We need a benchtop pipetting robot with a single channel, for labs that fill a few plates a day and can't justify a big machine. A technician loads it, starts a program from a PC and walks off. It holds five pieces of SBS labware (127.76 x 85.48 mm foot): two boxes of 1000 µl tips, two reservoirs up to 44 mm high and one plate, up to 384 wells (3.6 mm square, 4.5 mm pitch). Used tips go into something that lifts out for washing. The tips are 71 mm long and 8.6 mm across the rim, with a 7.4 mm bore that narrows 0.07 mm per mm. They want 9 mm of grip and about 30 N to seat or pull off, and stand 72.5 mm above the box's foot.

It should take 1000 µl in one go, in steps of 0.2 µl or finer, within 1% at full volume, and do 96 wells with a fresh tip each in under an hour. Bench space is 650 wide, 500 deep (without the mains plug) and 750 high, moving parts included. Two people carry it, so 30 kg at most. It runs on 230 V through a normal C14 lead. People will reach in while it runs: no steady push on a hand above 50 N, and the head stays up if power fails. A labware place must take 100 N from a hand. Everything gets wiped with 70% ethanol, and whatever goes inside the tips must come off for autoclaving at 121 °C without opening the machine.

We'll build about 200 a year, for €3,500 each in parts and labour. We're an ordinary small instrument maker with an assembly room. Local subcontractors do moulding, casting, machining, sheet metal, printing, plastics, circuit boards and finishing, and we buy from the usual motion and electrical catalogues.

The designer's answer:

## Fitting six places on the bench

Five pieces of labware and a waste bin make six places. At a 137 mm pitch, five nests in one row need 684 mm, over the 650 allowed. Three rows at a 100 mm pitch would take the finished depth from 412 to 512 mm, over 500. So the deck has three columns and two rows, with the bin at the front right.

The nozzle must reach the outermost wells of a 384 plate, 51.75 mm and 33.75 mm from its middle. That sets the travel: 380 mm in X and 170 mm in Y. Z gets 150 mm. At the top, the end of a fitted tip is 157 mm above the deck, and the tallest rack of tips reaches 120 mm. A 44 mm reservoir on a high nest reaches 74 + 5 + 44 = 123 mm.

## Loads

- Seating a tip: at least 30 N, upward on the nozzle.
- Z stalled against something solid, at the most the board allows: 2π x 235 N mm / 8 mm = 185 N before friction, about 120 N after it, with the head's weight included (estimate). Nests and nozzle are designed for 120 N, which covers the 100 N hand.
- Stripping a tip: 30 N plus the return spring.

## Carrying one nozzle over open liquid

| Question | Option | Result |
|---|---|---|
| Y motion | Deck moves | Sweeps 194 + 170 = 364 mm and shakes open reservoirs |
| | **Beam over a fixed deck** | Liquid stands still |
| Beam's front end | Free | Play in the X blocks, 103 mm apart, grows 260/103 = 2.5 times at the front wells |
| | Third rail | Must be set parallel to the two behind; costs more |
| | **Roller on the deck** | Needs only a flat deck |
| Lift screw | 2 mm lead | Holds itself, but needs 3,000 rpm for 100 mm/s |
| | **8 mm lead with brake** | 750 rpm |
| Stripping tips | Own motor | Another motor and driver to pay for |
| | Fixed fork at the bin | Must find the 0.4 mm of rim that shows beside the nozzle |
| | **Sleeve pushed by the piston drive** | Centred on the nozzle; no extra motor |

Two rails sit behind a 12.7 mm wall, with the X belt and electronics. A yoke reaches through two slots and carries the beam, a 9.53 mm plate 112 mm tall. The leg at its front has a 20 mm roller, set for height in slots.

The wall is heavy, so nine pockets leave a 3.7 mm skin. They remove about 112,500 mm² x 9 mm, or 2.7 kg. Without them the machine would be close to 30 kg.

## A push that a hand can stand

The belts move 40 mm a turn, a radius of 6.37 mm. At its full 0.55 N m the X motor would push with 86 N. The board limits it to 285 N mm, which gives 45 N. Y gets 120 N mm, or 19 N.

In Z the head rests on the lead-screw nut. When the nozzle meets a tip or a hand, the nut runs on for up to 6 mm against a spring and releases a touch switch. The push is then the head's weight plus the spring, an estimated 33 to 39 N. The same force seats tips. After the switch's 0.7 mm stroke, 5.3 mm remain to stop in. From 100 mm/s that takes 100²/(2 x 5.3), about 0.94 m/s².

Upward nothing yields, and downward nothing does once the 6 mm is used up. There only the Z motor's torque limits the push. At the 235 N mm that the board allows, a hand would feel about 80 N upward and 120 N downward. So the controller must set the motor's current before each stroke (not in the model yet), for 85 N mm going up and 45 N mm going down:

- Up: 2π x 85 / 8 = 67 N before friction, less the head's 21 N, is 46 N at most. Friction leaves about 36 N at the nut (estimate), which still lifts the head.
- Down: 2π x 45 / 8 = 35 N before friction and about 19 N after it (estimate), enough for the 13 N at which the switch trips. The spring's full 18 N is too close to call until the screw's friction is measured. With the head's 21 N the push is about 40 N. Without any friction it would be 56 N; it stays below 50 N if friction takes a fifth.

A cycle with a fresh tip has about 2 x (104 + 100 + 57) = 520 mm of Z strokes: 5.2 s at 100 mm/s, but 21 s with a 2 mm lead at the same motor speed. An hour for 96 wells leaves 37 s for each, so I take the 8 mm lead. It doesn't lock itself, so a spring-applied brake holds the head without power.

## Measuring 0.2 µl

The piston's screw has a 1 mm lead, so a full step of a 200-step motor is 0.005 mm.

| Piston | Full step | Stroke for 1000 µl |
|---|---|---|
| 4.5 mm | 0.08 µl | 63 mm |
| **6 mm** | **0.14 µl** | **35 mm** |
| 8 mm | 0.25 µl | 20 mm |

The 8 mm piston is too coarse, and the 4.5 mm one adds 28 mm of stroke to the head. The 6 mm piston draws 38 mm and has 3 mm of blow-out.

It slides through a fixed O-ring of 1.5 mm cord in a 1.25 mm gap, a squeeze of 17%. An acetal bush centres it there, and it can shift sideways on its slide, so slide and bore needn't line up exactly. A sprung counter nut takes out the screw's backlash.

## Tips on and off

The nozzle's cone has the tip's own taper. Its 5 mm nose enters the 7.4 mm bore even if the tip stands 1.2 mm aside. It unscrews from below with a 3 mm hex key, so the head stays closed.

Below the blow-out position the piston's slide meets two rods, which push the sleeve down 5 mm. The sleeve starts 1 mm above the tip. The drive needs 30 N for the tip and about 11 N for the spring; it is sized for 60 N.

## Holding labware still

A 1.4 mm tip end has 1.1 mm on each side as it enters a 3.6 mm well, and less further down, as the tip widens. A nest loose enough to load easily has 0.64 and 0.72 mm of play, which would use up much of that. Two spring leaves per nest push the ware against fixed guides, with about 3 N each (estimate).

One nest and one sole serve all five places. Three posts and two hangers give nest heights of 32.5, 42.5 and 74 mm. The plate stands high, which shortens its Z stroke by about 40 mm each way.

## Making 200 a year

| Pieces | Material | Process | What it asks |
|---|---|---|---|
| Base, beam, leg, nests, posts, carriages, slides, cylinder | Aluminium 6061-T6 | Routed or milled, anodised | Stock thickness, round inside corners, few set-ups |
| Wall | Aluminium tooling plate | Routed, powder coated | Rail seats masked |
| Soles, belt clamps, gland, Y tray | Aluminium 6061-T6 | Laser cut, anodised | Flat shapes |
| Covers, lids, rim, channels, rear panel | Aluminium 5052-H32 | Laser cut; all but the rear panel bent | Inside radius of one thickness or more |
| Piston, nozzle | Stainless 316 | Turned, ground | Lead-in chamfers |
| Push rods; springs | Stainless 304 | Turned from drawn bar; coiled | Thread relief; preload |
| Nest leaves | Spring steel 301 | Laser cut, bent | Sloping lip |
| Ejector sleeve | Aluminium 6061-T6 | Turned, hard anodised | Sliding bore |
| Guide bush | Acetal | Turned in one chucking | Bore true to outside |
| Bin | Polypropylene | Laser cut, bent hot, welded | Round bends |
| Home flag | Steel S235 | Laser cut, zinc plated | Seen by the Y sensor |
| Controller | FR4 | Four-layer board | Plugs at the edges |

At this number the cost aim rules out moulds for the covers, so they are bent sheet, and the head and Z covers have welded lids.

Rails, steppers with their screws, belts, drag chains, sensors, the 24 V supply, fan and C14 inlet are bought.

## Order of assembly

1. Feet, carriers and uprights go on the base.
2. The wall is built flat with rails, X drive, carriage and yoke, then screwed to the uprights.
3. The beam is built with its drive and leg, then bolted to the yoke. The shoe is set until the roller bears on the deck.
4. The Z unit, then the finished head and its cover, follow.
5. Rim and wired rear panel close the housing. Bin and labware go in last.

## Check against the brief

| Target | Verdict |
|---|---|
| 650 x 500 x 750 mm | Met: 555 x 412 x 669 mm, at the ends of travel |
| 30 kg | Met: 27 kg at most |
| Five places, every well | Met; the outermost 384 wells are only 0.9 mm from the end stops |
| Used tips lift out for washing | Met: the bin stands loose in a 2 mm pocket and lifts out once the gantry has moved away |
| 1000 µl | Met: 28.3 mm² x 38 mm = 1,074 µl swept |
| 0.2 µl steps | Met: 0.14 µl |
| 1% at full volume | To be tested by weighing water |
| 96 wells in an hour | To be tested |
| Tip seating and stripping, 30 N | To be tested |
| 50 N on a hand | X and Y push with 45 and 19 N, and together with √(45² + 19²) = 49 N before friction. That is within the limit, but so near it that it has to be measured before release. **Z to be tested**: once the controller sets the motor's separate limits, the head pushes upward with 46 N at most, and downward with about 40 N if the touch switch fails and the 6 mm is used up. The stripping sleeve stays below 50 N: against a hand, its 5 mm stroke lifts the head within the same 6 mm, at 39 N or less. Both Z pushes have to be measured before release, as the downward one counts on friction in the screw |
| Head stays up | To be tested; the brake must hold about 21 N x 8/2π = 27 N mm |
| 100 N on a nest | Met: at 120 N the 5 mm floor, spanning 92 mm, sees about 8 MPa, and a post's 1.5 x 76 mm ledge about 1 MPa if it takes the whole load |
| 230 V, C14 | Met by the bought supply and inlet: 150 W for 35 W of motors and fan, through a 10 A inlet |
| Started from a PC | Open: the rim has a window for the USB plug, but the model shows neither the controller's circuit nor its program; both are needed before release |
| Ethanol; autoclaving | Nozzle comes off from below; wiping and steam cycles to be tested |
| €3,500 | Not costed. Served by the roller, the shared piston drive and the bent covers |

Trade-offs I accept:

- Stripping comes after blow-out on the same stroke, so leftover liquid must be emptied into a reservoir first.
- The yoke's upper prong is cut to 4.5 mm thick where it passes the end of its slot. At 120 N on the front wells it carries 120 x 242/47 = 618 N, or 9.5 MPa over its 65 mm², before the bending that its off-centre neck adds. The neck lies 7 mm off the prong's middle, so that bending is about 618 x 7/49 = 88 MPa, against a yield of about 275 MPa. That and its sideways stiffness need testing before release.
- A hard upward push can lift the roller, and then the X blocks alone hold the beam.
- The head cover stands well above the parts inside, because it must still hide the slot in the Z shield when the head is right down.

design.py (build123d, millimetres) builds the pieces and their assembly, and ends with product, the parts list, where each made piece names the folder of its shop programs. Its other words: bodies: what moves as one, the first standing still; joins: how the copies of a body hold; joints: a tree, each at 0 in the pose drawn; stops: copies that meet at the end of a range; couples: gears, screws, belts and cables; followers: pushed along until they touch; springs: their two ends; cables: drawn only; order: each copy with the way it comes from, and how far; show: about six seconds of the product at work; pushed: stays until it is moved on; bends: pressed aside as the other moves; carries: the load of its use; yearly: how many are made in a year; spec: the ratings, loads, sizes and flows of such a product. Part 1 of 4:

FILE: design.py
"""Benchtop single-channel pipetting robot: a belt-driven gantry, a screw-driven lift and an air-displacement head."""
from math import copysign, cos, radians, sin
from typing import NamedTuple

from build123d import *


# Stock
SHEET, THICK_SHEET, PLATE, THICK_PLATE = 1.52, 3.04, 9.53, 12.7
SEAM, WELD_GAP = 0.2, 0.05  # between sheet edges

# Base; y = 0 is the wall's face, heights count from the deck
WIDTH, FRONT, BACK, BASE_R = 545, -318, 76.5, 8
EAR_X, BAY_X, BAY_DEPTH = 246, 222, 10
WALL_CORD, CORD_GROOVE = 3, (538, 4.2, 2)  # keeps spills out of the housing: length, width, depth
FOOT_D, FOOT_TIP_D, FOOT_H, FOOT_SEAT = 30, 25, 15, 4.2
FEET = [(x, y, -THICK_PLATE) for x in (-247, 247) for y in (-294, 44)]

# Back housing
WALL_T, WALL_H, WALL_R, WALL_BEVEL, WALL_SKIN, POCKET_R = 12.7, 443, 28, 3.5, 3.7, 10
X_SLOTS = [(-173, 214.5, 384.5, 402), (-173, 234, 334.5, 358)]  # left, right, bottom, top
WALL_POCKETS = [(x, x + 160, *z) for x in (-250, -80, 90) for z in ((14, 97), (105, 188), (224, 294))]
PRONG_POCKET = (195, 237, 383, 403.5)  # behind the upper slot's end
INSIDE_X, INSIDE_Y = WIDTH / 2 - SHEET, BACK - SHEET
UPRIGHT_X, UPRIGHT_SPINE, FINGER_H, FINGER_Z, GUSSET_H = INSIDE_X - PLATE / 2, 18, 20, (20, 205, 402), 75
CHANNEL_L, CHANNEL_FLANGE, CHANNEL_SCREW_AT = 300, 13.5, (100, 8.5)
VENT_X, VENT_PITCH, VENT_COUNT, VENT_W, VENT_RISE, VENT_ROWS = -127, 14, 7, 3.6, 30, (336, 383)
INTAKE_AT, INTAKE_H, INTAKE_COUNT = (-45, 47), 50, 30
SUPPLY_AT, INLET_AT, FAN_AT, BOARD_AT = (90, 130), (225, 90), (-50, 130), (-189, 130)
WASHER_T, LUG_T, STUD_D, CLINCH_D = 0.5, 0.8, 4, 4.2
SUPPLY_L, SUPPLY_W, SUPPLY_H, SUPPLY_HOLES, TERMINAL_X = 159, 97, 30, (117, 77), 71
TERMINAL_Y = [-40.75 + 9.5 * k for k in range(7)]  # L, N, earth, 0 V twice, 24 V twice
INLET_CUT, INLET_FLANGE, INLET_LUGS = (27.5, 47.5), 3, [Pos(-20, 0), Pos(20, 0)]  # IEC 60320 C14 with fuse and switch
# In each pole of its switch a sprung plunger in the rocker's stem climbs a contact blade and tips it over a knife edge
ROCKER_AT, ROCKER_TILT, ROCKER_WELL, ROCKER_STOP, TRUNNION, ROCKER_PLAY = (0, 14, 2), 9, (19.2, 13), 4.25, (1.2, 15), 0.1
POLES, POLE_ROOM, KNIFE_Z, KNIFE_H, CONTACT_X, CONTACT_L = [Pos(0, -3.5), Pos(0, 3.5)], (14.4, 5), -14, 3, 6, 2
BLADE_L, BLADE_W, BLADE_T, BLADE_NOTCH, BLADE_TILT, HORN_GAP, HORN_H = 14, 4.6, 0.8, 0.3, 12, 6.4, 4.5
STEM_D, STEM_L, SNAP_D, SNAP_L, SNAP_R, SNAP_LIFT = 4.6, 11, 3, 7.5, 1, 0.7
SNAP_SPRING_D, SNAP_SPRING_WIRE, SNAP_SPRING_RATE, SNAP_SPRING_FREE, SNAP_SPRING_L = 2.8, 0.35, 1, 8.5, 7
SNAP_REACH = (-KNIFE_Z * cos(radians(BLADE_TILT)) - BLADE_T + BLADE_NOTCH - SNAP_R) / cos(radians(ROCKER_TILT + BLADE_TILT)) + SNAP_R
FAN_SIDE, FAN_T, FAN_PITCH, FAN_BORE = 60, 25, 50, 57
BOARD_L, BOARD_W, BOARD_T, BOARD_PITCH, STANDOFF_H = 160, 100, 1.6, (150, 90), 8
USB_Y, USB_WINDOW = -28, 15
DRIVES = ("X", "Y", "Z", "Piston")
MOTOR_PLUGS = {name: (-55 + 30 * k, 42) for k, name in enumerate(DRIVES)}
SENSOR_PLUGS = {name: (-36 + 16 * k, -42) for k, name in enumerate((*DRIVES, "Touch"))}
POWER_PLUG, FAN_PLUG, BRAKE_PLUG = (73, -5), (46, -42), (58, -42)

# Deck: nests and labware to the SBS footprint
SBS_L, SBS_W, SBS_R, SBS_FLANGE, WELL_PITCH = 127.76, 85.48, 3.2, 2.41, 9
WARE_L, WARE_W, BOX_H, BOX_STEP, DEEP_H, SHALLOW_H, MICROPLATE_H = 123, 81, 61.5, 53, 44, 31.5, 11
NEST_L, NEST_W, NEST_H, NEST_FLOOR, NEST_ROOM, LEAD_IN = 136, 94, 16, 5, (128.4, 86.2), 1.5
GUIDE_L, GUIDE_W, WAIST_RUN, NEST_WAIST, RELIEF_D = 23, 18, 12, 9, 7
# Two leaves in each nest push the ware against the left and front guides, with 3 N each
DATUM = ((SBS_L - NEST_ROOM[0]) / 2, (SBS_W - NEST_ROOM[1]) / 2)
LEAF_T, LEAF_L, LEAF_W, LEAF_PRESS, LEAF_HOLES, LEAF_BAY = 0.61, 40, 4.8, 0.7, (-17, -11), 54
LIP_W, LIP_Z, LIP_L, LIP_ANGLE = 10, 8, 7, 25
LEAF_X, LEAF_Y = DATUM[0] + SBS_L / 2 - LEAF_PRESS, DATUM[1] + SBS_W / 2 - LEAF_PRESS
SOLE_L, SOLE_W, SOLE_WAIST = 132, 90, 12
WEB_L, WEB_X, POST_T, LEDGE, HANGER_T, WEB_EDGE = 76, 54, 6.5, 1.5, 8, 6
LOW_NEST, MIDDLE_NEST, HIGH_NEST = 32.5, 42.5, 74
LOW_POST, MIDDLE_POST, HIGH_POST, LOW_HANGER, HIGH_HANGER = 28, 32, 59, 19, 46
COLUMN_X, ROW_Y = [-59 + 137 * k for k in (-1, 0, 1)], (-205, -105)
STATIONS = [(0, 0, LOW_NEST), (1, 0, LOW_NEST), (0, 1, MIDDLE_NEST), (1, 1, HIGH_NEST), (2, 1, HIGH_NEST)]
BIN_AT, BIN_L, BIN_W, BIN_H, BIN_T, BIN_R = (121.5, -200), 205, 84, 104, 2, 4.5
BIN_SINK, BIN_PLAY = 2, 1.5  # its pocket in the deck


class Guide(NamedTuple):
    """A miniature profile rail and its ball block."""
    rail_w: float
    rail_h: float
    pitch: float
    sink: float
    height: float
    gap: float
    block_w: float
    block_l: float
    holes: tuple
    thread: float


class Stepper(NamedTuple):
    side: float
    length: float
    pitch: float
    thread: float
    shaft_d: float
    shaft_l: float


class Chain(NamedTuple):
    """A drag chain. Its fixed link starts at the origin, and its bend lies at x = -run."""
    width: float
    inside: float
    height: float
    wall: float
    radius: float
    link: int
    run: int
    holes: tuple

    @property
    def rise(self):
        return 2 * (self.radius + self.wall) + self.height


RAIL_15 = Guide(15, 10, 40, 4.5, 16, 4, 32, 58.8, (25, 25), 4)
RAIL_9 = Guide(9, 6.5, 20, 3.5, 10, 2, 20, 28.9, (10, 15), 3)
X_MOTOR, Y_MOTOR = Stepper(42.3, 48, 31, 4.5, 5, 24), Stepper(35, 34, 26, 4, 5, 22)  # NEMA 17, NEMA 14
Z_MOTOR, PISTON_MOTOR = Stepper(42.3, 40, 31, 4.5, 8, 200), Stepper(42.3, 34, 31, 4.5, 8, 100)  # NEMA 17 with Tr8 screws
PILOT_D, PILOT_BORE, SHELF_T = 22, 22.2, 8.5
BRAKE_D, BRAKE_L = 38, 28  # on the Z motor; it holds the head when the power is off
NUT_D, NUT_T, NUT_BARREL, NUT_ENDS, NUT_CIRCLE, NUT_BORE = 22, 3.5, 10.2, (-10, 5), 16, 10.5
NUT_SPRING_D, NUT_SPRING_WIRE, NUT_SPRING_COILS, NUT_SPRING_FREE, NUT_SPRING_L = 12.8, 1, 5, 27, 16  # 12 N as fitted
BUFFER_D, BUFFER_L, BUFFER_PLATE, BUFFER_RISE = 10, 10, 1, 18.5  # end stops, which the carriages meet
# A fin runs through each light fork; those of X and Z trip 2 before the stop
FORK_W, FORK_H, FORK_L, FORK_SLOT, FORK_FOOT, FORK_HOLES = 13.4, 12, 6, 6, 3, [Pos(6, -4), Pos(6, 4)]
FIN_T, FIN_L, FIN_CLEAR, HOME_TRIP = 2, 6, 7, 2
SENSOR_D, SENSOR_L, SENSOR_THREAD, SENSOR_GAP, SENSOR_NUT_T = 12, 60, 42, 1, 4  # the Y sensor passes over a steel flag

# Belt drives, GT2 with 20 teeth
PULLEY_R, BELT_T, BELT_W, BELT_LEAD, BELT_RISE, TAKE_UP = 6.11, 0.63, 6, 40, 19.5, 3
PULLEY_RISE, CARRIAGE_T, CARRIAGE_W, CLAMP_H, SHOULDER_L = 8, 9.5, 36, 23, 10
BELT_OUT = RAIL_15.height + CARRIAGE_T - PULLEY_R  # from a rail's seat to the pulleys' axes
IDLER_BLOCK, SHELF_EAR, SHELF_EAR_X = (22, 25, 12), 13, 30
X_TRAVEL, X_RAIL_L, X_RAIL_Z, X_BELT_Z, X_PULLEYS = (-304, 76), 444, (317, 420), 371, (-226, 250)
Y_TRAVEL, Y_RAIL_L, Y_BELT_Z, Y_PULLEYS, Y_BLOCK_Y = (-122, 48), 234, 28, (-288, -25), 12
X_STOP_Z, X_FIN_Z, Y_STOP_Z, STOP_LUG_W, Y_CARRIAGE_T = (390, 398), 346, (-27.5, 11.5), 10, 6.5

# Drag chains; the cables in them are of the kind that bends to five diameters
X_CHAIN = Chain(24, 15, 15, 2.5, 28, 20, 60, (Pos(0, -4), Pos(0, 4)))
Y_CHAIN = Chain(14, 10, 10, 1.5, 18, 16, 32, (Pos(-5.5, 0), Pos(5.5, 0)))
Z_CHAIN = Y_CHAIN._replace(width=12, inside=7, run=16)
CHAIN_X, CHAIN_Z, CHAIN_FOOT = 28, 214, (14, 10)
CHAIN_TOP = CHAIN_Z + X_CHAIN.rise
Y_CHAIN_AT, Y_TRAY_X, Y_FOOT_T, Z_CHAIN_X, Z_CHAIN_Z, CHAIN_POST_T = (15.5, -135), (0.5, 22), 8, -30.5, 142, 6.5
TRAY_X, TRAY_W, TRAY_FLANGE = (-190, 62), 36, 26

# Gantry; its origin lies on the wall's face, in the beam's middle, level with the Y rail
BEAM_X, BEAM_Z, BEAM_W, BEAM_TOP, BEAM_BOTTOM, BEAM_FRONT, BEAM_BACK = 176, 348, 50, 61, -54, FRONT - 1, -2
BEAM_FACE, END_T, END_SCREW_Z = PLATE - BEAM_W / 2, 11, (-38, -18, 43)
BEAM_LOW, BEAM_HIGH = BEAM_BOTTOM + SHEET + SEAM, BEAM_TOP - SHEET - SEAM
ARM_Z, ARM_T, Y_SLOT_W, Y_SLOT_FRONT, Y_SLOT_BACKS = 43, 8, 10, -251, (-29, -37)
CABLE_Z, CABLE_WAY, CABLE_D, BUNDLE_D, TIE_W, TIE_T = -2, 23, 3.5, 8, 2.5, 1
CLIP_Y, CLIP_Z, CLIP_W, CLIP_T, CLIP_REACH = (-70, -210), 21, 10, 1.2, 9.5  # for the Y motor's lead
FLAG_X, FLAG_Y = (-BEAM_W / 2, -3), (-84, -64)
YOKE_T, YOKE_FRONT, YOKE_BOTTOM, PRONG_PLAY, PRONG_NECK, PRONG_NOTCH = 18.5, -22, -45, 1.5, 4.5, 8
YOKE_X = -(BEAM_W + YOKE_T) / 2
PRONGS = [(low + PRONG_PLAY - BEAM_Z, high - PRONG_PLAY - BEAM_Z) for _, _, low, high in X_SLOTS]
LEG_W, LEG_STEPS = 35, (-22.5, 4.5, 29.5, 275.5, 296)  # heights at which its outline turns
ROLLER_D, ROLLER_W, SHOE_T, SHOE_H, SHOE_SCREW_X, SHOE_ADJUST = 20, 8, 11, 16, 13.5, 2

# Z unit; its origin lies on the Z rail's seat, in line with the nozzle, level with the cover's lower edge
LIFT_X, LIFT_Z, NOZZLE_Y, COVER_W = 138, 201, -118, 90
INNER_W = COVER_W - 2 * SHEET
PLATE_W = INNER_W - 2 * SEAM  # of the plates that the covers go over
Z_LEFT, Z_RIGHT, Z_STEP, Z_TOP, Z_BEVEL, Z_CHAMFER = -39, 61, 219, 359, 10, 8
Z_COVER_SCREW_Z = [12 + 75 * k for k in range(4)]
Y_SENSOR_AT, BRACKET_H = (28, -10), 22
Z_TRAVEL, Z_LEAD, Z_STARTS, Z_SCREW_AT, Z_RAIL_L, Z_RAIL_Y = (-136, 14), 8, 4, (-12, 17), 214, -25
Z_SLIDE_Z, Z_SLIDE_T, Z_SLIDE_Y, NECKS, NECK_W, Z_FIN_Y = 228.5, 7, (-42, 26), ((-32, -10), (10, 24)), 12, -1.5
Z_SLIDE_LOW, Z_SLIDE_HIGH, Z_SLIDE_FACE = NECKS[0][0], NECKS[1][1], -RAIL_15.height - Z_SLIDE_T
Z_SHELF_Z = Z_SLIDE_Z + Z_SLIDE_HIGH + Z_TRAVEL[1] + BUFFER_L
# The slide's upper jaw rests on the Z nut. When the nozzle meets a tip or a hand, the nut goes on against its spring and lets
# the touch switch go, so the nozzle presses with the head's weight and the spring, 33 to 39 N
Z_NUT_Z, Z_NUT_TURN, JAW_X, JAW_Y, JAW_ROOT, JAW_BORE, PIN_D, PIN_HOLE, PIN_L = 2.5, -15, -2, (8, 11.5), 2, 9, 3, 2.99, 30
JAW_Z, OVERTRAVEL = (Z_NUT_Z - NUT_SPRING_L, Z_NUT_Z + NUT_ENDS[1]), NUT_SPRING_L + NUT_ENDS[0]
SWITCH_Y, SWITCH_T, SWITCH_HOLES, PLUNGER_X, PLUNGER_TIP, PLUNGER_STROKE = 4.7, 5.8, [Pos(-3.25, 0), Pos(3.25, 0)], -2, 5.3, 0.7
Z_CABLE_Y, Z_CABLE_Z, NOTCH_W, BUSH_D = 36, (BEAM_Z - LIFT_Z - ARM_Z, 255), 12, 16  # the plugs pass these

# Head; its origin lies on the nozzle's axis, level with the cover's lower edge
NOZZLE_X, HEAD_Z, HEAD_LEFT, HEAD_RIGHT, HEAD_H, HEAD_BEVEL, HEAD_SLOPE = 55, 254, -27.5, 41.5, 373, 15, 0.17
HEAD_RIDGE = (HEAD_LEFT + SHEET, HEAD_H)
HEAD_EAVE = (HEAD_RIGHT, HEAD_H - HEAD_SLOPE * (HEAD_RIGHT - HEAD_RIDGE[0]))
HEAD_SCREW_Z, SPINE_X, SPINE_H, FLOOR_T, HEAD_CABLE_Z = (47, 231), HEAD_RIGHT - PLATE, 240, 6.35, LIFT_Z + Z_SLIDE_Z - HEAD_Z
TIP_L, TIP_BARREL, TIP_BORE, TIP_SEAT, COLLAR_D, COLLAR_H, TIP_HOLE = 71, 45, 7.4, 9, 8.6, 11, 7.9  # tip 1000
CONE_Z, CONE_D, CONE_L, CONE_NOSE, TAPER, TIP_FREE = -49, 6.8, 13, (5, 1.2), 0.07, 10  # tip cone 1000
SHANK_D, AIRWAY_D = CONE_D + TAPER * CONE_L, 3
# The nozzle unscrews through the ejector with a 3 mm hex key, for autoclaving
NOZZLE_SOCKET, NOZZLE_PILOT, NOZZLE_THREAD, NOZZLE_STUD = (3.05, 4), (7.8, 5.5), 6, 7
NOZZLE_RELIEF, ROD_RELIEF = (4.6, 1.5), (2.2, 1.5)  # thread reliefs: diameter, width
SLEEVE_Z, SLEEVE_D, SLEEVE_BORE, BOSS_Z, BOSS_D = CONE_Z + TIP_SEAT + 1, 9.6, 7.9, -10, 16  # stout enough for tip 1000
FLANGE_Z, FLANGE_TOP, FLANGE_D, ROD_D, ROD_Y, ROD_THREAD, ROD_STUD = 22, 28, 31, 4, 11.5, 3, 6
SPRING_D, SPRING_WIRE, SPRING_COILS, SPRING_FREE, SPRING_L = 19.5, 1.2, 3, 22, FLANGE_Z - FLOOR_T
CYLINDER_Z, CYLINDER_TOP, CYLINDER_W, CYLINDER_BORE, GLAND_L, GLAND_EAR, ROD_HOLE = FLANGE_TOP, 98, 16, 6.8, 28, 10.6, 4.5
NOZZLE_SHOULDER, NOZZLE_SEAL_Z = CYLINDER_Z + NOZZLE_PILOT[1], CYLINDER_Z + 3
CORD, PISTON_SEAT, NOZZLE_CORD, NOZZLE_GROOVE = 1.5, (8.5, 1.7), 1, (6.15, 1.5)  # O-ring seats: diameter, width
GUIDE_SEAT, GUIDE_PLAY = (10, 5), 0.03  # the bush that centres the piston in its seal
PISTON_D, PISTON_L, DRAW, BLOW_OUT, EJECT, PISTON_LEAD = 6, 59, 38, 3, 5, 1
PISTON_TRAVEL, PISTON_NOSE = (-BLOW_OUT - EJECT, DRAW), (5, 1.5)
WAVE_GAP, WAVE_BORE, SPRING_BORE, SPRING_BORE_L, DOG = 0.8, 9.5, 13.5, 14, 3  # in the piston's slide
SLIDE_Z, SLIDE_H, SLIDE_T, SLIDE_Y = CYLINDER_TOP + THICK_SHEET + BLOW_OUT + EJECT, 25, 32.5, (-24, 33)
PISTON_RAIL_L, PISTON_SCREW_AT, PISTON_STOP_AT, HEAD_SHELF_Z = 76, (8, 21), (8, -9), SLIDE_Z + SLIDE_H + DRAW + BUFFER_L

UP, DOWN, LEFT, RIGHT, FORE, AFT = (0, 0, 1), (0, 0, -1), (-1, 0, 0), (1, 0, 0), (0, -1, 0), (0, 1, 0)
ON, UNDER = (Align.CENTER, Align.CENTER, Align.MIN), (Align.CENTER, Align.CENTER, Align.MAX)


def facing(frame, out, *points, along=None):
    """Places in a frame, with their z axes pointing out."""
    return [frame * Plane(point, x_dir=along, z_dir=out).location for point in points]


def corners(length, width, z=0):
    return [Pos(x * length / 2, y * width / 2, z) for x in (-1, 1) for y in (-1, 1)]


def each(frames, places):
    return [frame * place for frame in frames for place in places]


def rail_holes(guide, length):
    count = int((length - 10) // guide.pitch) + 1
    return [Pos((k - (count - 1) / 2) * guide.pitch, 0) for k in range(count)]


# Where the units stand
DECK = Pos(0, 0, FOOT_H + THICK_PLATE)
REAR = DECK * Pos(0, INSIDE_Y, 0) * Rot(90, 0, 0)
GANTRY = DECK * Pos(BEAM_X, 0, BEAM_Z)
LIFT = DECK * Pos(LIFT_X, NOZZLE_Y, LIFT_Z)
HEAD = DECK * Pos(NOZZLE_X, NOZZLE_Y, HEAD_Z)
BIN = DECK * Pos(*BIN_AT, -BIN_SINK)
UPRIGHTS = [DECK * Pos(x, WALL_T, 0) for x in (-UPRIGHT_X, UPRIGHT_X)]
CHANNELS = [DECK, DECK * Pos(0, 0, WALL_H - SHEET) * Rot(0, 180, 0)]
CLINCH_NUTS = each(CHANNELS, facing(Pos(), FORE, (0, INSIDE_Y - SHEET, CHANNEL_SCREW_AT[1])))
SOLES = [DECK * Pos(COLUMN_X[i], ROW_Y[j]) for i, j, _ in STATIONS]
NESTS = [DECK * Pos(COLUMN_X[i], ROW_Y[j], z) for i, j, z in STATIONS]
NEST_RELIEFS = corners(*[size - 4 for size in NEST_ROOM])
WARE = each(NESTS, [Pos(*DATUM, NEST_FLOOR)])
LEAVES = each(NESTS, [Pos(LEAF_X, 0) * Rot(0, 0, -90), Pos(0, LEAF_Y)])
POSTS = each(SOLES, [Rot(0, 0, a) * Pos(WEB_X + (POST_T - LEDGE) / 2, 0, THICK_SHEET) for a in (0, 180)])
HANGERS = each(NESTS, [Rot(0, 0, a) * Pos(WEB_X - HANGER_T / 2, 0) for a in (0, 180)])
BEAM_ENDS = [GANTRY * Pos(0, y, 0) for y in (BEAM_FRONT + END_T / 2, BEAM_BACK - END_T / 2)]
[SHOE] = facing(GANTRY, AFT, (0, BEAM_FRONT, ROLLER_D / 2 - BEAM_Z), along=RIGHT)
ROLLER = SHOE * Pos(0, 0, SHOE_T + SHOULDER_L / 2)

X_BLOCKS = facing(DECK, AFT, *[(BEAM_X + YOKE_X, WALL_T, z) for z in X_RAIL_Z], along=RIGHT)
[Y_BLOCK] = facing(GANTRY, RIGHT, (BEAM_FACE, NOZZLE_Y + Y_BLOCK_Y, 0), along=AFT)
[Z_BLOCK] = facing(LIFT, LEFT, (0, Z_RAIL_Y, Z_SLIDE_Z), along=UP)
[PISTON_BLOCK] = facing(HEAD, LEFT, (SPINE_X, 0, SLIDE_Z + SLIDE_H / 2), along=UP)
X_RAILS = each(X_BLOCKS, [Pos(sum(X_TRAVEL) / 2, 0)])
Y_RAIL = Y_BLOCK * Pos(sum(Y_TRAVEL) / 2, 0)
Z_RAIL, PISTON_RAIL = Z_BLOCK * Pos(sum(Z_TRAVEL) / 2, 0), PISTON_BLOCK * Pos(sum(PISTON_TRAVEL) / 2, 0)

X_CARRIAGE = DECK * Pos(BEAM_X + YOKE_X, WALL_T + RAIL_15.height, X_BELT_Z)
Y_CARRIAGE = GANTRY * Pos(BEAM_FACE + RAIL_15.height, NOZZLE_Y + Y_BLOCK_Y, 0)
BELT_GRIPS = [*facing(X_CARRIAGE, AFT, (0, CARRIAGE_T, 0), along=RIGHT),
              *facing(Y_CARRIAGE, RIGHT, (CARRIAGE_T, 0, Y_BELT_Z), along=AFT)]
X_WHEELS = [DECK * Pos(x, WALL_T + BELT_OUT, X_BELT_Z) for x in X_PULLEYS]
Y_WHEELS = [GANTRY * Pos(BEAM_FACE + BELT_OUT, y, Y_BELT_Z) * Rot(0, 0, -90) for y in Y_PULLEYS]
X_DRIVE, Y_DRIVE = each([X_WHEELS[0], Y_WHEELS[0]], [Pos(0, 0, -BELT_RISE)])
PULLEYS, IDLERS = each([X_DRIVE, Y_DRIVE], [Pos(0, 0, PULLEY_RISE)]), [X_WHEELS[1], Y_WHEELS[1]]
IDLER_BLOCKS = each(IDLERS, [Pos(0, 0, SHOULDER_L / 2)])
SET_SCREWS = [Rot(0, 0, a) * Pos(0, 0, 3.5) * Rot(0, 90, 0) for a in (0, 90)]  # the first bears on the shaft's flat
TRAY = DECK * Pos(0, WALL_T, CHAIN_Z)

Z_SLIDE, Z_SHELF, BRACKET = LIFT * Pos(0, 0, Z_SLIDE_Z), LIFT * Pos(0, 0, Z_SHELF_Z), LIFT * Pos(0, 0, Z_STEP)
SLIDE, HEAD_SHELF, GLAND = HEAD * Pos(0, 0, SLIDE_Z), HEAD * Pos(0, 0, HEAD_SHELF_Z), HEAD * Pos(0, 0, CYLINDER_TOP)
Z_DRIVE = Z_SHELF * Pos(*Z_SCREW_AT, SHELF_T) * Rot(180, 0, 0)
PISTON_DRIVE = HEAD_SHELF * Pos(*PISTON_SCREW_AT, SHELF_T) * Rot(180, 0, 0)
Z_NUT, PISTON_NUT = Z_SLIDE * Pos(*Z_SCREW_AT, Z_NUT_Z) * Rot(0, 0, Z_NUT_TURN), SLIDE * Pos(*PISTON_SCREW_AT, SLIDE_H)
NUT_HOLES = [Rot(0, 0, 45 + 90 * k) * Pos(NUT_CIRCLE / 2, 0) for k in range(4)]
NUT_PINS = each([Z_NUT * Pos(0, 0, Z_SLIDE_HIGH - Z_NUT_Z)], NUT_HOLES[::2])
NUT_SPRINGS = [Z_NUT * Pos(0, 0, -NUT_SPRING_L), SLIDE * Pos(*PISTON_SCREW_AT, SPRING_BORE_L - NUT_SPRING_L)]
[SWITCH] = facing(Z_SLIDE, RIGHT, (-RAIL_15.height, SWITCH_Y, Z_NUT_Z + NUT_T + PLUNGER_TIP), along=FORE)

# Two buffers each for X, Y and Z, and one for the piston; z points at the carriage
STOP_REACH, STOP_OUT = CARRIAGE_W / 2 + BUFFER_L, BUFFER_RISE - RAIL_15.height
BUFFERS = [*facing(X_CARRIAGE, RIGHT, (X_TRAVEL[0] - STOP_REACH, STOP_OUT, X_STOP_Z[0] - X_BELT_Z), along=AFT),
           *facing(UPRIGHTS[1], LEFT, (-PLATE / 2, BUFFER_RISE, X_STOP_Z[1])),
           *facing(Y_CARRIAGE, AFT, (STOP_OUT, Y_TRAVEL[0] - STOP_REACH, Y_STOP_Z[0]), along=RIGHT),
           *facing(BEAM_ENDS[1], FORE, (BEAM_FACE + BELT_OUT, -END_T / 2, Y_STOP_Z[1])),
           *facing(Z_SLIDE, UP, (-BUFFER_RISE, Z_RAIL_Y, Z_TRAVEL[0] + Z_SLIDE_LOW - BUFFER_L), along=LEFT),
           *facing(Z_SHELF, DOWN, (Z_SLIDE_FACE, Z_RAIL_Y, 0)), *facing(HEAD_SHELF, DOWN, (*PISTON_STOP_AT, 0))]
STOP_BLOCKS = BUFFERS[:5:2]

# The chains' fixed ends, and their moving ones
X_CHAIN_SEAT = TRAY * Pos(CHAIN_X, RAIL_15.height + CARRIAGE_T - CHAIN_FOOT[0] / 2, 0)
[Y_CHAIN_SEAT] = facing(GANTRY, UP, (*Y_CHAIN_AT, BEAM_LOW + THICK_SHEET), along=AFT)
[Z_CHAIN_SEAT] = facing(LIFT, FORE, (Z_CHAIN_X, Z_RAIL_Y + NECK_W / 2 + Z_CHAIN.rise, Z_CHAIN_Z), along=UP)
CHAINS = {"X": (X_CHAIN, X_CHAIN_SEAT, BEAM_X + YOKE_X - CHAIN_X),
          "Y": (Y_CHAIN, Y_CHAIN_SEAT, NOZZLE_Y + Y_BLOCK_Y + (CARRIAGE_W - Y_CHAIN.link) / 2 - 1 - Y_CHAIN_AT[1]),
          "Z": (Z_CHAIN, Z_CHAIN_SEAT, Z_SLIDE_Z + sum(NECKS[0]) / 2 - Z_CHAIN_Z)}
CHAIN_ENDS = {name: seat * Pos(reach, 0, chain.rise) for name, (chain, seat, reach) in CHAINS.items()}
CLIPS = facing(GANTRY, RIGHT, *[(BEAM_FACE, y, CLIP_Z) for y in CLIP_Y], along=UP)
[BUSH] = facing(HEAD, LEFT, (SPINE_X, Z_RAIL_Y, HEAD_CABLE_Z))
TIES = {  # they grip the harness on each unit: place, and the loop's inside
    "Tray": (*facing(X_CHAIN_SEAT, RIGHT, (X_CHAIN.link + 8, 0, (BUNDLE_D - THICK_SHEET) / 2), along=AFT),
             BUNDLE_D, BUNDLE_D + THICK_SHEET),
    "Yoke": (*facing(GANTRY, FORE, (YOKE_X + CABLE_D / 2, WALL_T + 3, sum(PRONGS[1]) / 2), along=RIGHT),
             YOKE_T + CABLE_D, PRONGS[1][1] - PRONGS[1][0]),
    "Arm": (*facing(Y_CARRIAGE, RIGHT, (-RAIL_15.height / 2, BUNDLE_D / 2, -ARM_Z), along=AFT), CARRIAGE_W + BUNDLE_D, ARM_T),
    "Spine": (*facing(HEAD, UP, (SPINE_X + (PLATE - BUNDLE_D) / 2, Z_RAIL_Y, SPINE_H - 28), along=AFT), BUNDLE_D, BUNDLE_D + PLATE)}

# Home sensors: light forks for X, Z and the piston, which homes at its zero; an inductive one for Y
FORKS = [*facing(X_CARRIAGE, AFT, (X_TRAVEL[0] - CARRIAGE_W / 2 + HOME_TRIP, -RAIL_15.height, X_FIN_Z - X_BELT_Z), along=LEFT),
         *facing(Z_SLIDE, LEFT, (0, Z_FIN_Y, Z_TRAVEL[1] + Z_SLIDE_HIGH - HOME_TRIP), along=UP),
         *facing(SLIDE, LEFT, (SPINE_X, SLIDE_Y[0] + FIN_T / 2, 0), along=DOWN)]
Y_SENSOR = LIFT * Pos(*Y_SENSOR_AT, BEAM_Z + BEAM_HIGH + THICK_SHEET + SENSOR_GAP - LIFT_Z)

# Earth: a stud for the inlet's lead alone, a second for the supply and the bond, which runs on to rim, wall and base
EARTH_STUDS = [REAR * Pos(225, 145), REAR * Pos(225, 170), *facing(DECK, LEFT, (INSIDE_X, 55, 170), along=UP)]
EARTHS = [*EARTH_STUDS, *facing(DECK, AFT, (235, WALL_T, 206), along=UP), DECK * Pos(215, 35)]

SUPPLY, FAN = REAR * Pos(SUPPLY_AT), REAR * Pos(FAN_AT)
INLET = REAR * Pos(*INLET_AT, -SHEET) * Rot(0, 180, 0)
ROCKER = INLET * Pos(ROCKER_AT) * Rot(0, -ROCKER_TILT, 0)
SNAPS = each([ROCKER * Pos(0, 0, SNAP_L - SNAP_REACH)], POLES)
BLADES = each([INLET * Pos(ROCKER_AT) * Pos(0, 0, KNIFE_Z) * Rot(0, BLADE_TILT, 0)], POLES)
BOARD = REAR * Pos(*BOARD_AT, STANDOFF_H - SHEET)

# Metric screws, by thread. Those in drives, stops and moving units, and the push rods, go in with medium thread lock
PITCH = {2: 0.4, 2.5: 0.45, 3: 0.5, 4: 0.7, 5: 0.8, 6: 1}
TAP_DRILL = {2: 1.6, 2.5: 2.05, 3: 2.5, 4: 3.3, 5: 4.2, 6: 5}
CLEARANCE = {2: 2.1, 2.5: 2.9, 3: 3.4, 4: 4.5, 5: 5.5, 6: 6.6}
CAP_HEAD, BUTTON_HEAD, SHOULDER_HEAD = {2: 3.8, 3: 5.5, 4: 7, 5: 8.5, 6: 10}, {2.5: 4.7, 3: 5.7, 4: 7.6}, {3: 7, 4: 9}
CAP, BUTTON, FLUSH, SHOULDER, STUD = "ISO4762", "ISO7380", "ISO10642", "shoulder screw", "stud"


class Screws(NamedTuple):
    """A set of like screws. Each seat lies where the female thread starts, with z toward the head."""
    standard: str
    d: float
    length: float
    grip: float
    seats: list
    sunk: float = 0  # depth of the counterbore


def rail_screws(guide, length, *rails):
    return Screws(CAP, 3, 10 if guide is RAIL_15 else 8, guide.rail_h - guide.sink, each(rails, rail_holes(guide, length)))


def block_seats(guide, *blocks):
    return each(blocks, corners(*guide.holes, guide.height))


def motor_screws(motor, drive, standard=CAP):
    return Screws(standard, 3, 12, SHELF_T, each([drive], corners(motor.pitch, motor.pitch)))


def sheet_screws(d, frame, out, *points):
    return Screws(BUTTON, d, 6, SHEET, facing(frame, out, *points))


def cover_screws(frame, out, *points):
    return Screws(BUTTON, 2.5, 6, SHEET + SEAM, facing(frame, out, *[(x, out[1] * PLATE_W / 2, z) for x, z in points]))


def chain_screws(name, d, fixed, moving):
    chain, seat, _ = CHAINS[name]
    return {f"{name} chain screw": Screws(BUTTON, d, fixed, chain.wall, each([seat * Pos(chain.link / 2, 0)], chain.holes)),
            f"{name} chain end screw": Screws(BUTTON, d, moving, chain.wall, each([CHAIN_ENDS[name] * Rot(180, 0, 0)], chain.holes))}


def web_seats(hangers, height):
    return each(hangers, facing(Pos(), RIGHT, *[(HANGER_T / 2, y, WEB_EDGE - height) for y in (-18, 18)]))


END_SEATS = facing(Pos(), LEFT, *[(BEAM_FACE, 0, z) for z in END_SCREW_Z])
SCREWS = {
    "Foot screw": Screws(CAP, 5, 12, FOOT_SEAT, facing(DECK, DOWN, *FEET)),
    "Upright screw": Screws(CAP, 4, 16, THICK_PLATE - 4.5, each(UPRIGHTS, facing(Pos(), DOWN, (0, 9, 0), (0, 52, 0))), 4.5),
    "Wall screw": Screws(CAP, 4, 25, UPRIGHT_SPINE, each(UPRIGHTS, facing(Pos(), AFT, *[(0, 0, z) for z in (95, 240, 345)]))),
    "Left rim screw": sheet_screws(3, DECK, LEFT, *[(-INSIDE_X, 45, z) for z in FINGER_Z]),
    "Right rim screw": sheet_screws(3, DECK, RIGHT, *[(INSIDE_X, 45, z) for z in FINGER_Z]),
    "Rear screw": sheet_screws(3, DECK, AFT, *[(x, INSIDE_Y, z) for x in (-UPRIGHT_X, UPRIGHT_X) for z in FINGER_Z]),
    "Middle rear screw": Screws(BUTTON, 3, 6, SHEET, each(CLINCH_NUTS, facing(Pos(), DOWN, (0, 0, -SHEET)))),
    "Channel screw": Screws(BUTTON, 3, 6, SHEET, each(
        CHANNELS, facing(Pos(), AFT, *[(s * CHANNEL_SCREW_AT[0], WALL_T, CHANNEL_SCREW_AT[1]) for s in (-1, 1)]))),
    "Earth screw": Screws(CAP, 4, 8, WASHER_T + LUG_T, EARTHS[3:]),
    "Supply screw": Screws(BUTTON, 3, 4, SHEET + WASHER_T, each([SUPPLY * Rot(180, 0, 0)], corners(*SUPPLY_HOLES))),  # 2 deep at most
    "Inlet screw": Screws(FLUSH, 3, 10, INLET_FLANGE + SHEET, each([INLET * Pos(0, 0, -SHEET)], INLET_LUGS)),
    "Fan screw": Screws(CAP, 4, 35, SHEET + FAN_T, each([FAN * Rot(180, 0, 0)], corners(FAN_PITCH, FAN_PITCH, -FAN_T))),
    "Board screw": Screws(BUTTON, 3, 6, BOARD_T, each([BOARD], corners(*BOARD_PITCH))),
    "Sole screw": Screws(FLUSH, 3, 10, THICK_SHEET, each(SOLES, [Pos(-30, 0), Pos(30, 0)])),
    "Post screw": Screws(FLUSH, 3, 10, THICK_SHEET, each(POSTS, facing(Pos(), DOWN, (0, -30, 0), (0, 30, 0)))),
    "Web screw": Screws(BUTTON, 3, 12, POST_T, web_seats(HANGERS[:6], LOW_HANGER) + web_seats(HANGERS[6:], HIGH_HANGER)),
    "Nest screw": Screws(FLUSH, 3, 12, NEST_FLOOR, each(HANGERS, [Pos(0, -30), Pos(0, 30)])),
    "Leaf screw": Screws(BUTTON, 2.5, 5, LEAF_T, each(LEAVES, facing(Pos(), AFT, *[(x, 0, LEAF_W / 2) for x in LEAF_HOLES]))),
    "X rail screw": rail_screws(RAIL_15, X_RAIL_L, *X_RAILS),
    "Y rail screw": rail_screws(RAIL_15, Y_RAIL_L, Y_RAIL),
    "Z rail screw": rail_screws(RAIL_15, Z_RAIL_L, Z_RAIL),
    "Piston rail screw": rail_screws(RAIL_9, PISTON_RAIL_L, PISTON_RAIL),
    "Buffer stud": Screws(STUD, 4, 8, 0, BUFFERS),
    "Stop block screw": Screws(CAP, 3, 30, IDLER_BLOCK[1], each(
        STOP_BLOCKS, facing(Pos(), RIGHT, *[(-BUFFER_RISE, y, -IDLER_BLOCK[2] / 2) for y in (-7, 7)]))),
    "Fork screw": Screws(BUTTON, 3, 8, FORK_FOOT, each(FORKS, FORK_HOLES)),
    "Roller axle": Screws(SHOULDER, 4, 8, 0, [SHOE * Pos(0, 0, SHOE_T)]),
    "Idler axle": Screws(SHOULDER, 4, 8, 0, each(IDLER_BLOCKS, [Rot(180, 0, 0)])),
    "X carriage screw": Screws(CAP, 3, 8, 4.5, block_seats(RAIL_15, *X_BLOCKS), CARRIAGE_T - 4.5),
    "Y carriage screw": Screws(BUTTON, 3, 8, 4.5, block_seats(RAIL_15, Y_BLOCK), Y_CARRIAGE_T - 4.5),
    "Z slide screw": Screws(BUTTON, 3, 8, 4.5, block_seats(RAIL_15, Z_BLOCK), Z_SLIDE_T - 4.5),
    "Piston slide screw": Screws(CAP, 3, 35, SLIDE_T, block_seats(RAIL_9, PISTON_BLOCK)),
    "Shoe screw": Screws(CAP, 3, 16, SHOE_T, [SHOE * Pos(x, 0) for x in (-SHOE_SCREW_X, SHOE_SCREW_X)]),
    "X motor screw": motor_screws(X_MOTOR, X_DRIVE),
    "Y motor screw": motor_screws(Y_MOTOR, Y_DRIVE),
    "Z motor screw": motor_screws(Z_MOTOR, Z_DRIVE, FLUSH),
    "Piston motor screw": motor_screws(PISTON_MOTOR, PISTON_DRIVE),
    "X shelf screw": Screws(CAP, 4, 20, SHELF_EAR, facing(
        X_DRIVE, AFT, *[(x, -BELT_OUT, SHELF_T / 2) for x in (-SHELF_EAR_X, SHELF_EAR_X)])),
    "Y shelf screw": Screws(FLUSH, 3, 16, END_T, facing(
        BEAM_ENDS[0], FORE, *[(BEAM_FACE + BELT_OUT + x, END_T / 2, Y_BELT_Z - BELT_RISE + SHELF_T / 2) for x in (-7, 7)])),
    "Z shelf screw": Screws(CAP, 5, 16, SHELF_T, [Z_SHELF * Pos(PLATE / 2, y) for y in (-34, -14)]),
    "Head shelf screw": Screws(FLUSH, 4, 16, PLATE, facing(HEAD_SHELF, RIGHT, *[(SPINE_X, y, SHELF_T / 2) for y in (-10, 26)])),
    "Idler block screw": Screws(CAP, 3, 30, IDLER_BLOCK[1], each(
        IDLER_BLOCKS, facing(Pos(), AFT, *[(x, -BELT_OUT, IDLER_BLOCK[2] / 2) for x in (-7, 7)]))),
    "Clamp screw": Screws(CAP, 3, 10, BELT_T + THICK_SHEET, each(BELT_GRIPS, [Pos(0, -7), Pos(0, 7)])),
    "Tray screw": Screws(CAP, 3, 8, THICK_SHEET, facing(TRAY, AFT, *[(x, 0, 7 - TRAY_FLANGE) for x in (-170, 35)])),
    "Y tray screw": Screws(FLUSH, 3, 10, THICK_SHEET, each(BEAM_ENDS, facing(Pos(), DOWN, (5.5, 0, BEAM_LOW + THICK_SHEET)))),
    **chain_screws("X", 3, 6, 8), **chain_screws("Y", 2.5, 4, 6), **chain_screws("Z", 2.5, 6, 6),
    "Chain post screw": Screws(FLUSH, 3, 16, PLATE, facing(
        Z_CHAIN_SEAT, FORE, *[(Z_CHAIN.link / 2 + x, Z_CHAIN_X, -CHAIN_POST_T / 2) for x in (-4, 4)])),
    "Clip screw": Screws(BUTTON, 4, 8, 2 * CLIP_T, each(CLIPS, [Pos(CLIP_REACH, 0)])),
    "Y bracket screw": sheet_screws(3, BRACKET, RIGHT, (PLATE, -35, 14), (PLATE, 35, 14)),
    "Yoke screw": Screws(CAP, 6, 20, CARRIAGE_T, facing(X_CARRIAGE, AFT, *[(0, 0, sum(s[2:]) / 2 - X_BELT_Z) for s in X_SLOTS])),
    "Beam screw": Screws(CAP, 4, 40, YOKE_T + PLATE, each(BEAM_ENDS[1:], END_SEATS)),
    "Short beam screw": Screws(CAP, 4, 25, YOKE_T, facing(GANTRY, LEFT, *[(-BEAM_W / 2, YOKE_FRONT + 5, z) for z in (-29, 22)])),
    "Nose screw": Screws(FLUSH, 4, 16, PLATE, each(BEAM_ENDS[:1], END_SEATS)),
    "Leg screw": Screws(CAP, 3, 16, END_T, facing(GANTRY, AFT, *[(x, BEAM_FRONT, z) for x in (-5, 16) for z in (-45, 52)])),
    "Beam cover screw": Screws(BUTTON, 2.5, 6, SHEET, each(
        BEAM_ENDS, facing(Pos(), RIGHT, *[(BEAM_W / 2 - SHEET, 0, z) for z in (-28, 35)]))),
    "Flag screw": Screws(FLUSH, 3, 10, THICK_SHEET, [GANTRY * Pos(BEAM_FACE - PLATE / 2, sum(FLAG_Y) / 2 + y, BEAM_HIGH) for y in (-5, 5)]),
    "Z plate screw": Screws(FLUSH, 4, 16, PLATE, facing(
        LIFT, LEFT, *[(PLATE, Y_BLOCK_Y + y, BEAM_Z - LIFT_Z + z) for y in (-13, 13) for z in (-ARM_Z, ARM_Z)])),
    "Switch screw": Screws(CAP, 2, 10, SWITCH_T, each([SWITCH], SWITCH_HOLES)),
    "Piston nut screw": Screws(CAP, 3, 10, NUT_T, each([PISTON_NUT], NUT_HOLES)),
    "Shield screw": sheet_screws(2.5, Z_SHELF, LEFT, *[(Z_LEFT + SHEET, y, SHELF_T / 2) for y in (-35, 19)]),
    "Shield foot screw": sheet_screws(2.5, LIFT, DOWN, *[(PLATE / 2, y, SHEET) for y in (-25, 25)]),
    "Z front screw": cover_screws(LIFT, FORE, *[(PLATE / 2, z) for z in Z_COVER_SCREW_Z]),
    "Z back screw": cover_screws(LIFT, AFT, *[(PLATE / 2, z) for z in Z_COVER_SCREW_Z]),
    "Spine screw": Screws(CAP, 5, 20, PLATE, facing(HEAD, LEFT, *[(HEAD_RIGHT, Z_RAIL_Y, HEAD_CABLE_Z + sum(z) / 2) for z in NECKS])),
    "Floor screw": Screws(FLUSH, 3, 12, FLOOR_T, facing(HEAD, DOWN, *[(SPINE_X + PLATE / 2, y, FLOOR_T) for y in (-30, 30)])),
    "Cylinder screw": Screws(FLUSH, 4, 16, PLATE, facing(HEAD, RIGHT, (SPINE_X, 0, CYLINDER_Z + 10), (SPINE_X, 0, CYLINDER_TOP - 14))),
    "Gland screw": Screws(FLUSH, 3, 10, THICK_SHEET, [GLAND * Pos(x, 0) for x in (-8.5, 8.5)]),
    "Piston screw": Screws(SHOULDER, 3, 7, 0, [SLIDE]),
    "Head cover screw": cover_screws(HEAD, AFT, (0, FLOOR_T / 2), *[(SPINE_X + PLATE / 2, z) for z in HEAD_SCREW_Z]),
}


# Features that many pieces share

def clearance_holes(frame, *names):
    """The holes that these screws pass through, in the piece that stands at frame."""
    for s in (SCREWS[name] for name in names):
        with Locations(*[frame.inverse() * seat * Pos(0, 0, s.grip + s.sunk) for seat in s.seats]):
            if s.standard == FLUSH:
                CounterSinkHole(CLEARANCE[s.d] / 2, 1.12 * s.d, s.grip, 90)
            elif s.sunk:
                CounterBoreHole(CLEARANCE[s.d] / 2, (CAP_HEAD[s.d] + 1) / 2, s.sunk, s.grip + s.sunk)
            else:
                Cylinder(CLEARANCE[s.d] / 2, s.grip, align=UNDER, mode=Mode.SUBTRACT)


def tapped_holes(frame, *names, through=0):
    """The threads that these screws go into: blind, with the tap drill's run-out, or through that thickness."""
    for s in (SCREWS[name] for name in names):
        depth = through or round(s.length - s.grip + 2 * PITCH[s.d], 1)
        with Locations(*[frame.inverse() * seat for seat in s.seats]):
            Cylinder(s.d / 2, depth, align=UNDER, mode=Mode.SUBTRACT)
            if not through:
                Cylinder(TAP_DRILL[s.d] / 2, depth + 2 * PITCH[s.d], align=UNDER, mode=Mode.SUBTRACT)


def stud_holes(frame):
    with Locations(*each([frame.inverse()], EARTH_STUDS)):
        Cylinder(STUD_D / 2, SHEET, align=UNDER, mode=Mode.SUBTRACT)


def tie_holes(frame, name):
    place, width, _ = TIES[name]
    with Locations(*facing(frame.inverse() * place, AFT, *[(s * (width + TIE_T) / 2, 0, 0) for s in (-1, 1)])):
        Hole(CLEARANCE[3] / 2)


def patch(u0, u1, v0, v1, radius=0, mode=Mode.ADD):
    """A rectangle between its limits, in the sketch that is open."""
    with Locations(((u0 + u1) / 2, (v0 + v1) / 2)):
        if radius:
            RectangleRounded(u1 - u0, v1 - v0, radius, mode=mode)
        else:
            Rectangle(u1 - u0, v1 - v0, mode=mode)


def bent(*points, t=SHEET, radius=0):
    """The section of a bent sheet, from the corners of its outside, taken anticlockwise."""
    with BuildSketch() as section:
        with BuildLine():
            FilletPolyline(*points, radius=radius or 2 * t)
            offset(amount=t, side=Side.LEFT)
        make_face()
    return section.sketch


def bevelled(open_x, closed_x, width, bevel):
    """The corners of a cover in plan, anticlockwise: square at the open side, bevelled at the closed one."""
    way = 1 if closed_x > open_x else -1
    half = [(open_x, width / 2), (closed_x - way * bevel, width / 2), (closed_x, width / 2 - bevel)]
    return [(x, -way * y) for x, y in half] + [(x, way * y) for x, y in half[::-1]]


def turned(*outline):
    """A round piece from its (diameter, height) corners."""
    with BuildPart() as piece:
        with BuildSketch(Plane.XZ):
            Polygon(*[(d / 2, z) for d, z in outline], align=None)
        revolve(axis=Axis.Z)
    return piece.part


def waisted(length, width, front, back):
    """A carrier's outline, with its long sides cut back for fingers."""
    x = length / 2 - GUIDE_L
    with BuildSketch() as outline:
        RectangleRounded(length, width, 3)
        for angle, y in ((180, width / 2 - front), (0, width / 2 - back)):
            Polygon((-x, width / 2), (WAIST_RUN - x, y), (x - WAIST_RUN, y), (x, width / 2), rotation=angle, align=None, mode=Mode.SUBTRACT)
        fillet(outline.vertices().filter_by_position(Axis.X, 1 - x, x - 1), 8)
    return outline.sketch


def belt_grooves(place):
    """Grooves that the belt's teeth lie in."""
    with BuildSketch(Plane(place)) as grooves:
        with GridLocations(2, 0, CARRIAGE_W // 2 - 1, 1):
            SlotOverall(BELT_W + 2, 1.3, rotation=90)
    extrude(grooves.sketch, amount=-0.8, mode=Mode.SUBTRACT)


# Base and back housing

def make_base():
    half = [(BAY_X, FRONT + BAY_DEPTH), (EAR_X, FRONT), (WIDTH / 2, FRONT), (WIDTH / 2, BACK)]
    with BuildPart() as base:
        with BuildSketch() as plan:
            Polygon(*half, *[(-x, y) for x, y in half[::-1]], align=None)
            fillet([v for v in plan.vertices() if v.Y < 0 and abs(v.X) != EAR_X], BASE_R)
        extrude(amount=-THICK_PLATE)
        with BuildSketch(), Locations(BIN_AT):
            RectangleRounded(BIN_L + 2 * BIN_PLAY, BIN_W + 2 * BIN_PLAY, 5)
        extrude(amount=-BIN_SINK, mode=Mode.SUBTRACT)
        with BuildSketch(), Locations((0, WALL_T / 2)):
            SlotOverall(*CORD_GROOVE[:2])
        extrude(amount=-CORD_GROOVE[2], mode=Mode.SUBTRACT)
        clearance_holes(DECK, "Upright screw")
        tapped_holes(DECK, "Foot screw", "Earth screw")
        tapped_holes(DECK, "Sole screw", through=THICK_PLATE)
    return base.part


def make_wall():
    with BuildPart() as wall:
        with BuildSketch(Plane.XZ) as outline:
            patch(-WIDTH / 2, WIDTH / 2, 0, WALL_H)
            fillet(outline.vertices().group_by(Axis.Y)[-1], WALL_R)
        extrude(amount=-WALL_T)
        chamfer(wall.faces().sort_by(Axis.Y)[0].edges().sort_by(Axis.Z)[1:], WALL_BEVEL)
        with BuildSketch(Plane.XZ):
            for slot in X_SLOTS:
                patch(*slot, 2.5)  # round corners
        extrude(amount=-WALL_T, mode=Mode.SUBTRACT)
        with BuildSketch(Plane.XZ.offset(-WALL_SKIN)):
            for pocket in [*WALL_POCKETS, PRONG_POCKET]:
                patch(*pocket, POCKET_R)
        extrude(amount=-WALL_T, mode=Mode.SUBTRACT)
        with BuildSketch(Plane.XZ.offset(-WALL_T)):  # room for the X motor
            with Locations((X_PULLEYS[0], X_BELT_Z - BELT_RISE - X_MOTOR.length / 2)):
                RectangleRounded(X_MOTOR.side + 4, X_MOTOR.length + 8, 7)
        extrude(amount=3, mode=Mode.SUBTRACT)
        tapped_holes(DECK, "Wall screw", "X rail screw", "X shelf screw", "Idler block screw", "Stop block screw",
                     "Tray screw", "Fork screw", "Channel screw", "Earth screw")
    return wall.part


def make_upright():
    depth = INSIDE_Y - WALL_T
    with BuildPart() as upright:
        with BuildSketch(Plane.YZ) as outline:
            Polygon((0, 0), (depth, 0), (depth, FINGER_Z[0] + FINGER_H / 2), (UPRIGHT_SPINE, GUSSET_H),
                    (UPRIGHT_SPINE, FINGER_Z[2]), (0, FINGER_Z[2]), align=None)
            for z in FINGER_Z[1:]:
                patch(0, depth, z - FINGER_H / 2, z + FINGER_H / 2)
            fillet(outline.vertices().group_by(Axis.X)[1], 8)
        extrude(amount=PLATE / 2, both=True)
        clearance_holes(UPRIGHTS[1], "Wall screw")
        tapped_holes(UPRIGHTS[1], "Upright screw", "Rear screw")
        tapped_holes(UPRIGHTS[1], "Right rim screw", "Buffer stud", through=PLATE)
    return upright.part

def make_channel():  # backs the rim's top and the rear panel between the uprights
    with BuildPart() as channel:
        with BuildSketch(Plane.YZ):
            add(bent((WALL_T, CHANNEL_FLANGE), (WALL_T, 0), (INSIDE_Y, 0), (INSIDE_Y, CHANNEL_FLANGE)))
        extrude(amount=CHANNEL_L / 2, both=True)
        with Locations(*each([DECK.inverse()], SCREWS["Channel screw"].seats)):  # through both flanges, for the key
            Hole(CLEARANCE[3] / 2)
        with Locations(DECK.inverse() * CLINCH_NUTS[0]):
            Hole(CLINCH_D / 2, SHEET)
    return channel.part


def make_rim():
    x = WIDTH / 2
    with BuildPart() as rim:
        with BuildSketch(Plane.XZ.offset(-BACK)):
            add(bent((x, 0), (x, WALL_H), (-x, WALL_H), (-x, 0), radius=WALL_R))
        extrude(amount=BACK - WALL_T - SEAM)
        with BuildSketch(Plane.YZ.offset(-x)):  # for the USB plug
            with Locations((BACK - STANDOFF_H - BOARD_T - 5.5, BOARD_AT[1] + USB_Y)):
                RectangleRounded(USB_WINDOW, USB_WINDOW, 2)
        extrude(amount=SHEET, mode=Mode.SUBTRACT)
        clearance_holes(DECK, "Left rim screw", "Right rim screw")
        stud_holes(DECK)
    return rim.part


def make_rear_panel():
    with BuildPart() as panel:
        with BuildSketch() as outline:
            patch(SEAM - INSIDE_X, INSIDE_X - SEAM, SEAM, WALL_H - SHEET - SEAM)
            fillet(outline.vertices().group_by(Axis.Y)[-1], WALL_R - SHEET)
            for k in range(VENT_COUNT):  # slanting vents; every third is broken, the first is short
                spans = [(-0.4, 0.25)] if k == 0 else [(-0.5, -0.3), (0, 0.5)] if k % 3 == 2 else [(-0.5, 0.5)]
                for z, (low, high) in [(z, span) for z in VENT_ROWS for span in spans]:
                    middle, end = VENT_RISE * (low + high) / 2, VENT_RISE * high
                    with Locations((VENT_X + 9 - k * VENT_PITCH, z)):
                        SlotCenterPoint((middle, middle), (end, end), VENT_W, mode=Mode.SUBTRACT)
            with Locations(INTAKE_AT), GridLocations(VENT_PITCH, 0, INTAKE_COUNT, 1):
                SlotOverall(INTAKE_H, VENT_W, rotation=90, mode=Mode.SUBTRACT)
            with Locations(FAN_AT):  # the fan blows outward, so no air leaves the housing toward the deck
                for y in range(-21, 22, 7):
                    with Locations((0, y)):
                        SlotOverall(round((FAN_BORE ** 2 - 4 * y ** 2) ** 0.5) - 2, 4, mode=Mode.SUBTRACT)
            with Locations(INLET_AT):
                RectangleRounded(*INLET_CUT, 2, mode=Mode.SUBTRACT)
            with Locations(*each([Pos(BOARD_AT)], corners(*BOARD_PITCH))):
                Circle(CLINCH_D / 2, mode=Mode.SUBTRACT)
        extrude(amount=-SHEET)
        clearance_holes(REAR, "Rear screw", "Middle rear screw", "Supply screw", "Fan screw", "Inlet screw")
        stud_holes(REAR)
    return panel.part


def make_controller_board():
    with BuildPart() as board:
        Box(BOARD_L, BOARD_W, BOARD_T, align=ON)
        with Locations(*corners(*BOARD_PITCH)):
            Hole(3.2 / 2)
    return board.part


# Carriers and bin

def make_sole():
    with BuildPart() as sole:
        extrude(waisted(SOLE_L, SOLE_W, SOLE_WAIST, SOLE_WAIST), amount=THICK_SHEET)
        clearance_holes(SOLES[0], "Sole screw", "Post screw")
    return sole.part


def post(height, ledge_z, place):
    """The standing web of a carrier. The hanger stands on its ledge, which sets the nest's height and level."""
    half = (POST_T + LEDGE) / 2
    with BuildPart() as web:
        with BuildSketch(Plane.XZ):
            patch(-half, half, 0, height)
            patch(-half, LEDGE - half, ledge_z - THICK_SHEET, height, mode=Mode.SUBTRACT)
        extrude(amount=WEB_L / 2, both=True)
        clearance_holes(place, "Web screw")
        tapped_holes(place, "Post screw")
    return web.part


def make_low_post():
    return post(LOW_POST, LOW_NEST - LOW_HANGER, POSTS[0])


def make_middle_post():
    return post(MIDDLE_POST, MIDDLE_NEST - LOW_HANGER, POSTS[4])


def make_high_post():
    return post(HIGH_POST, HIGH_NEST - HIGH_HANGER, POSTS[-1])
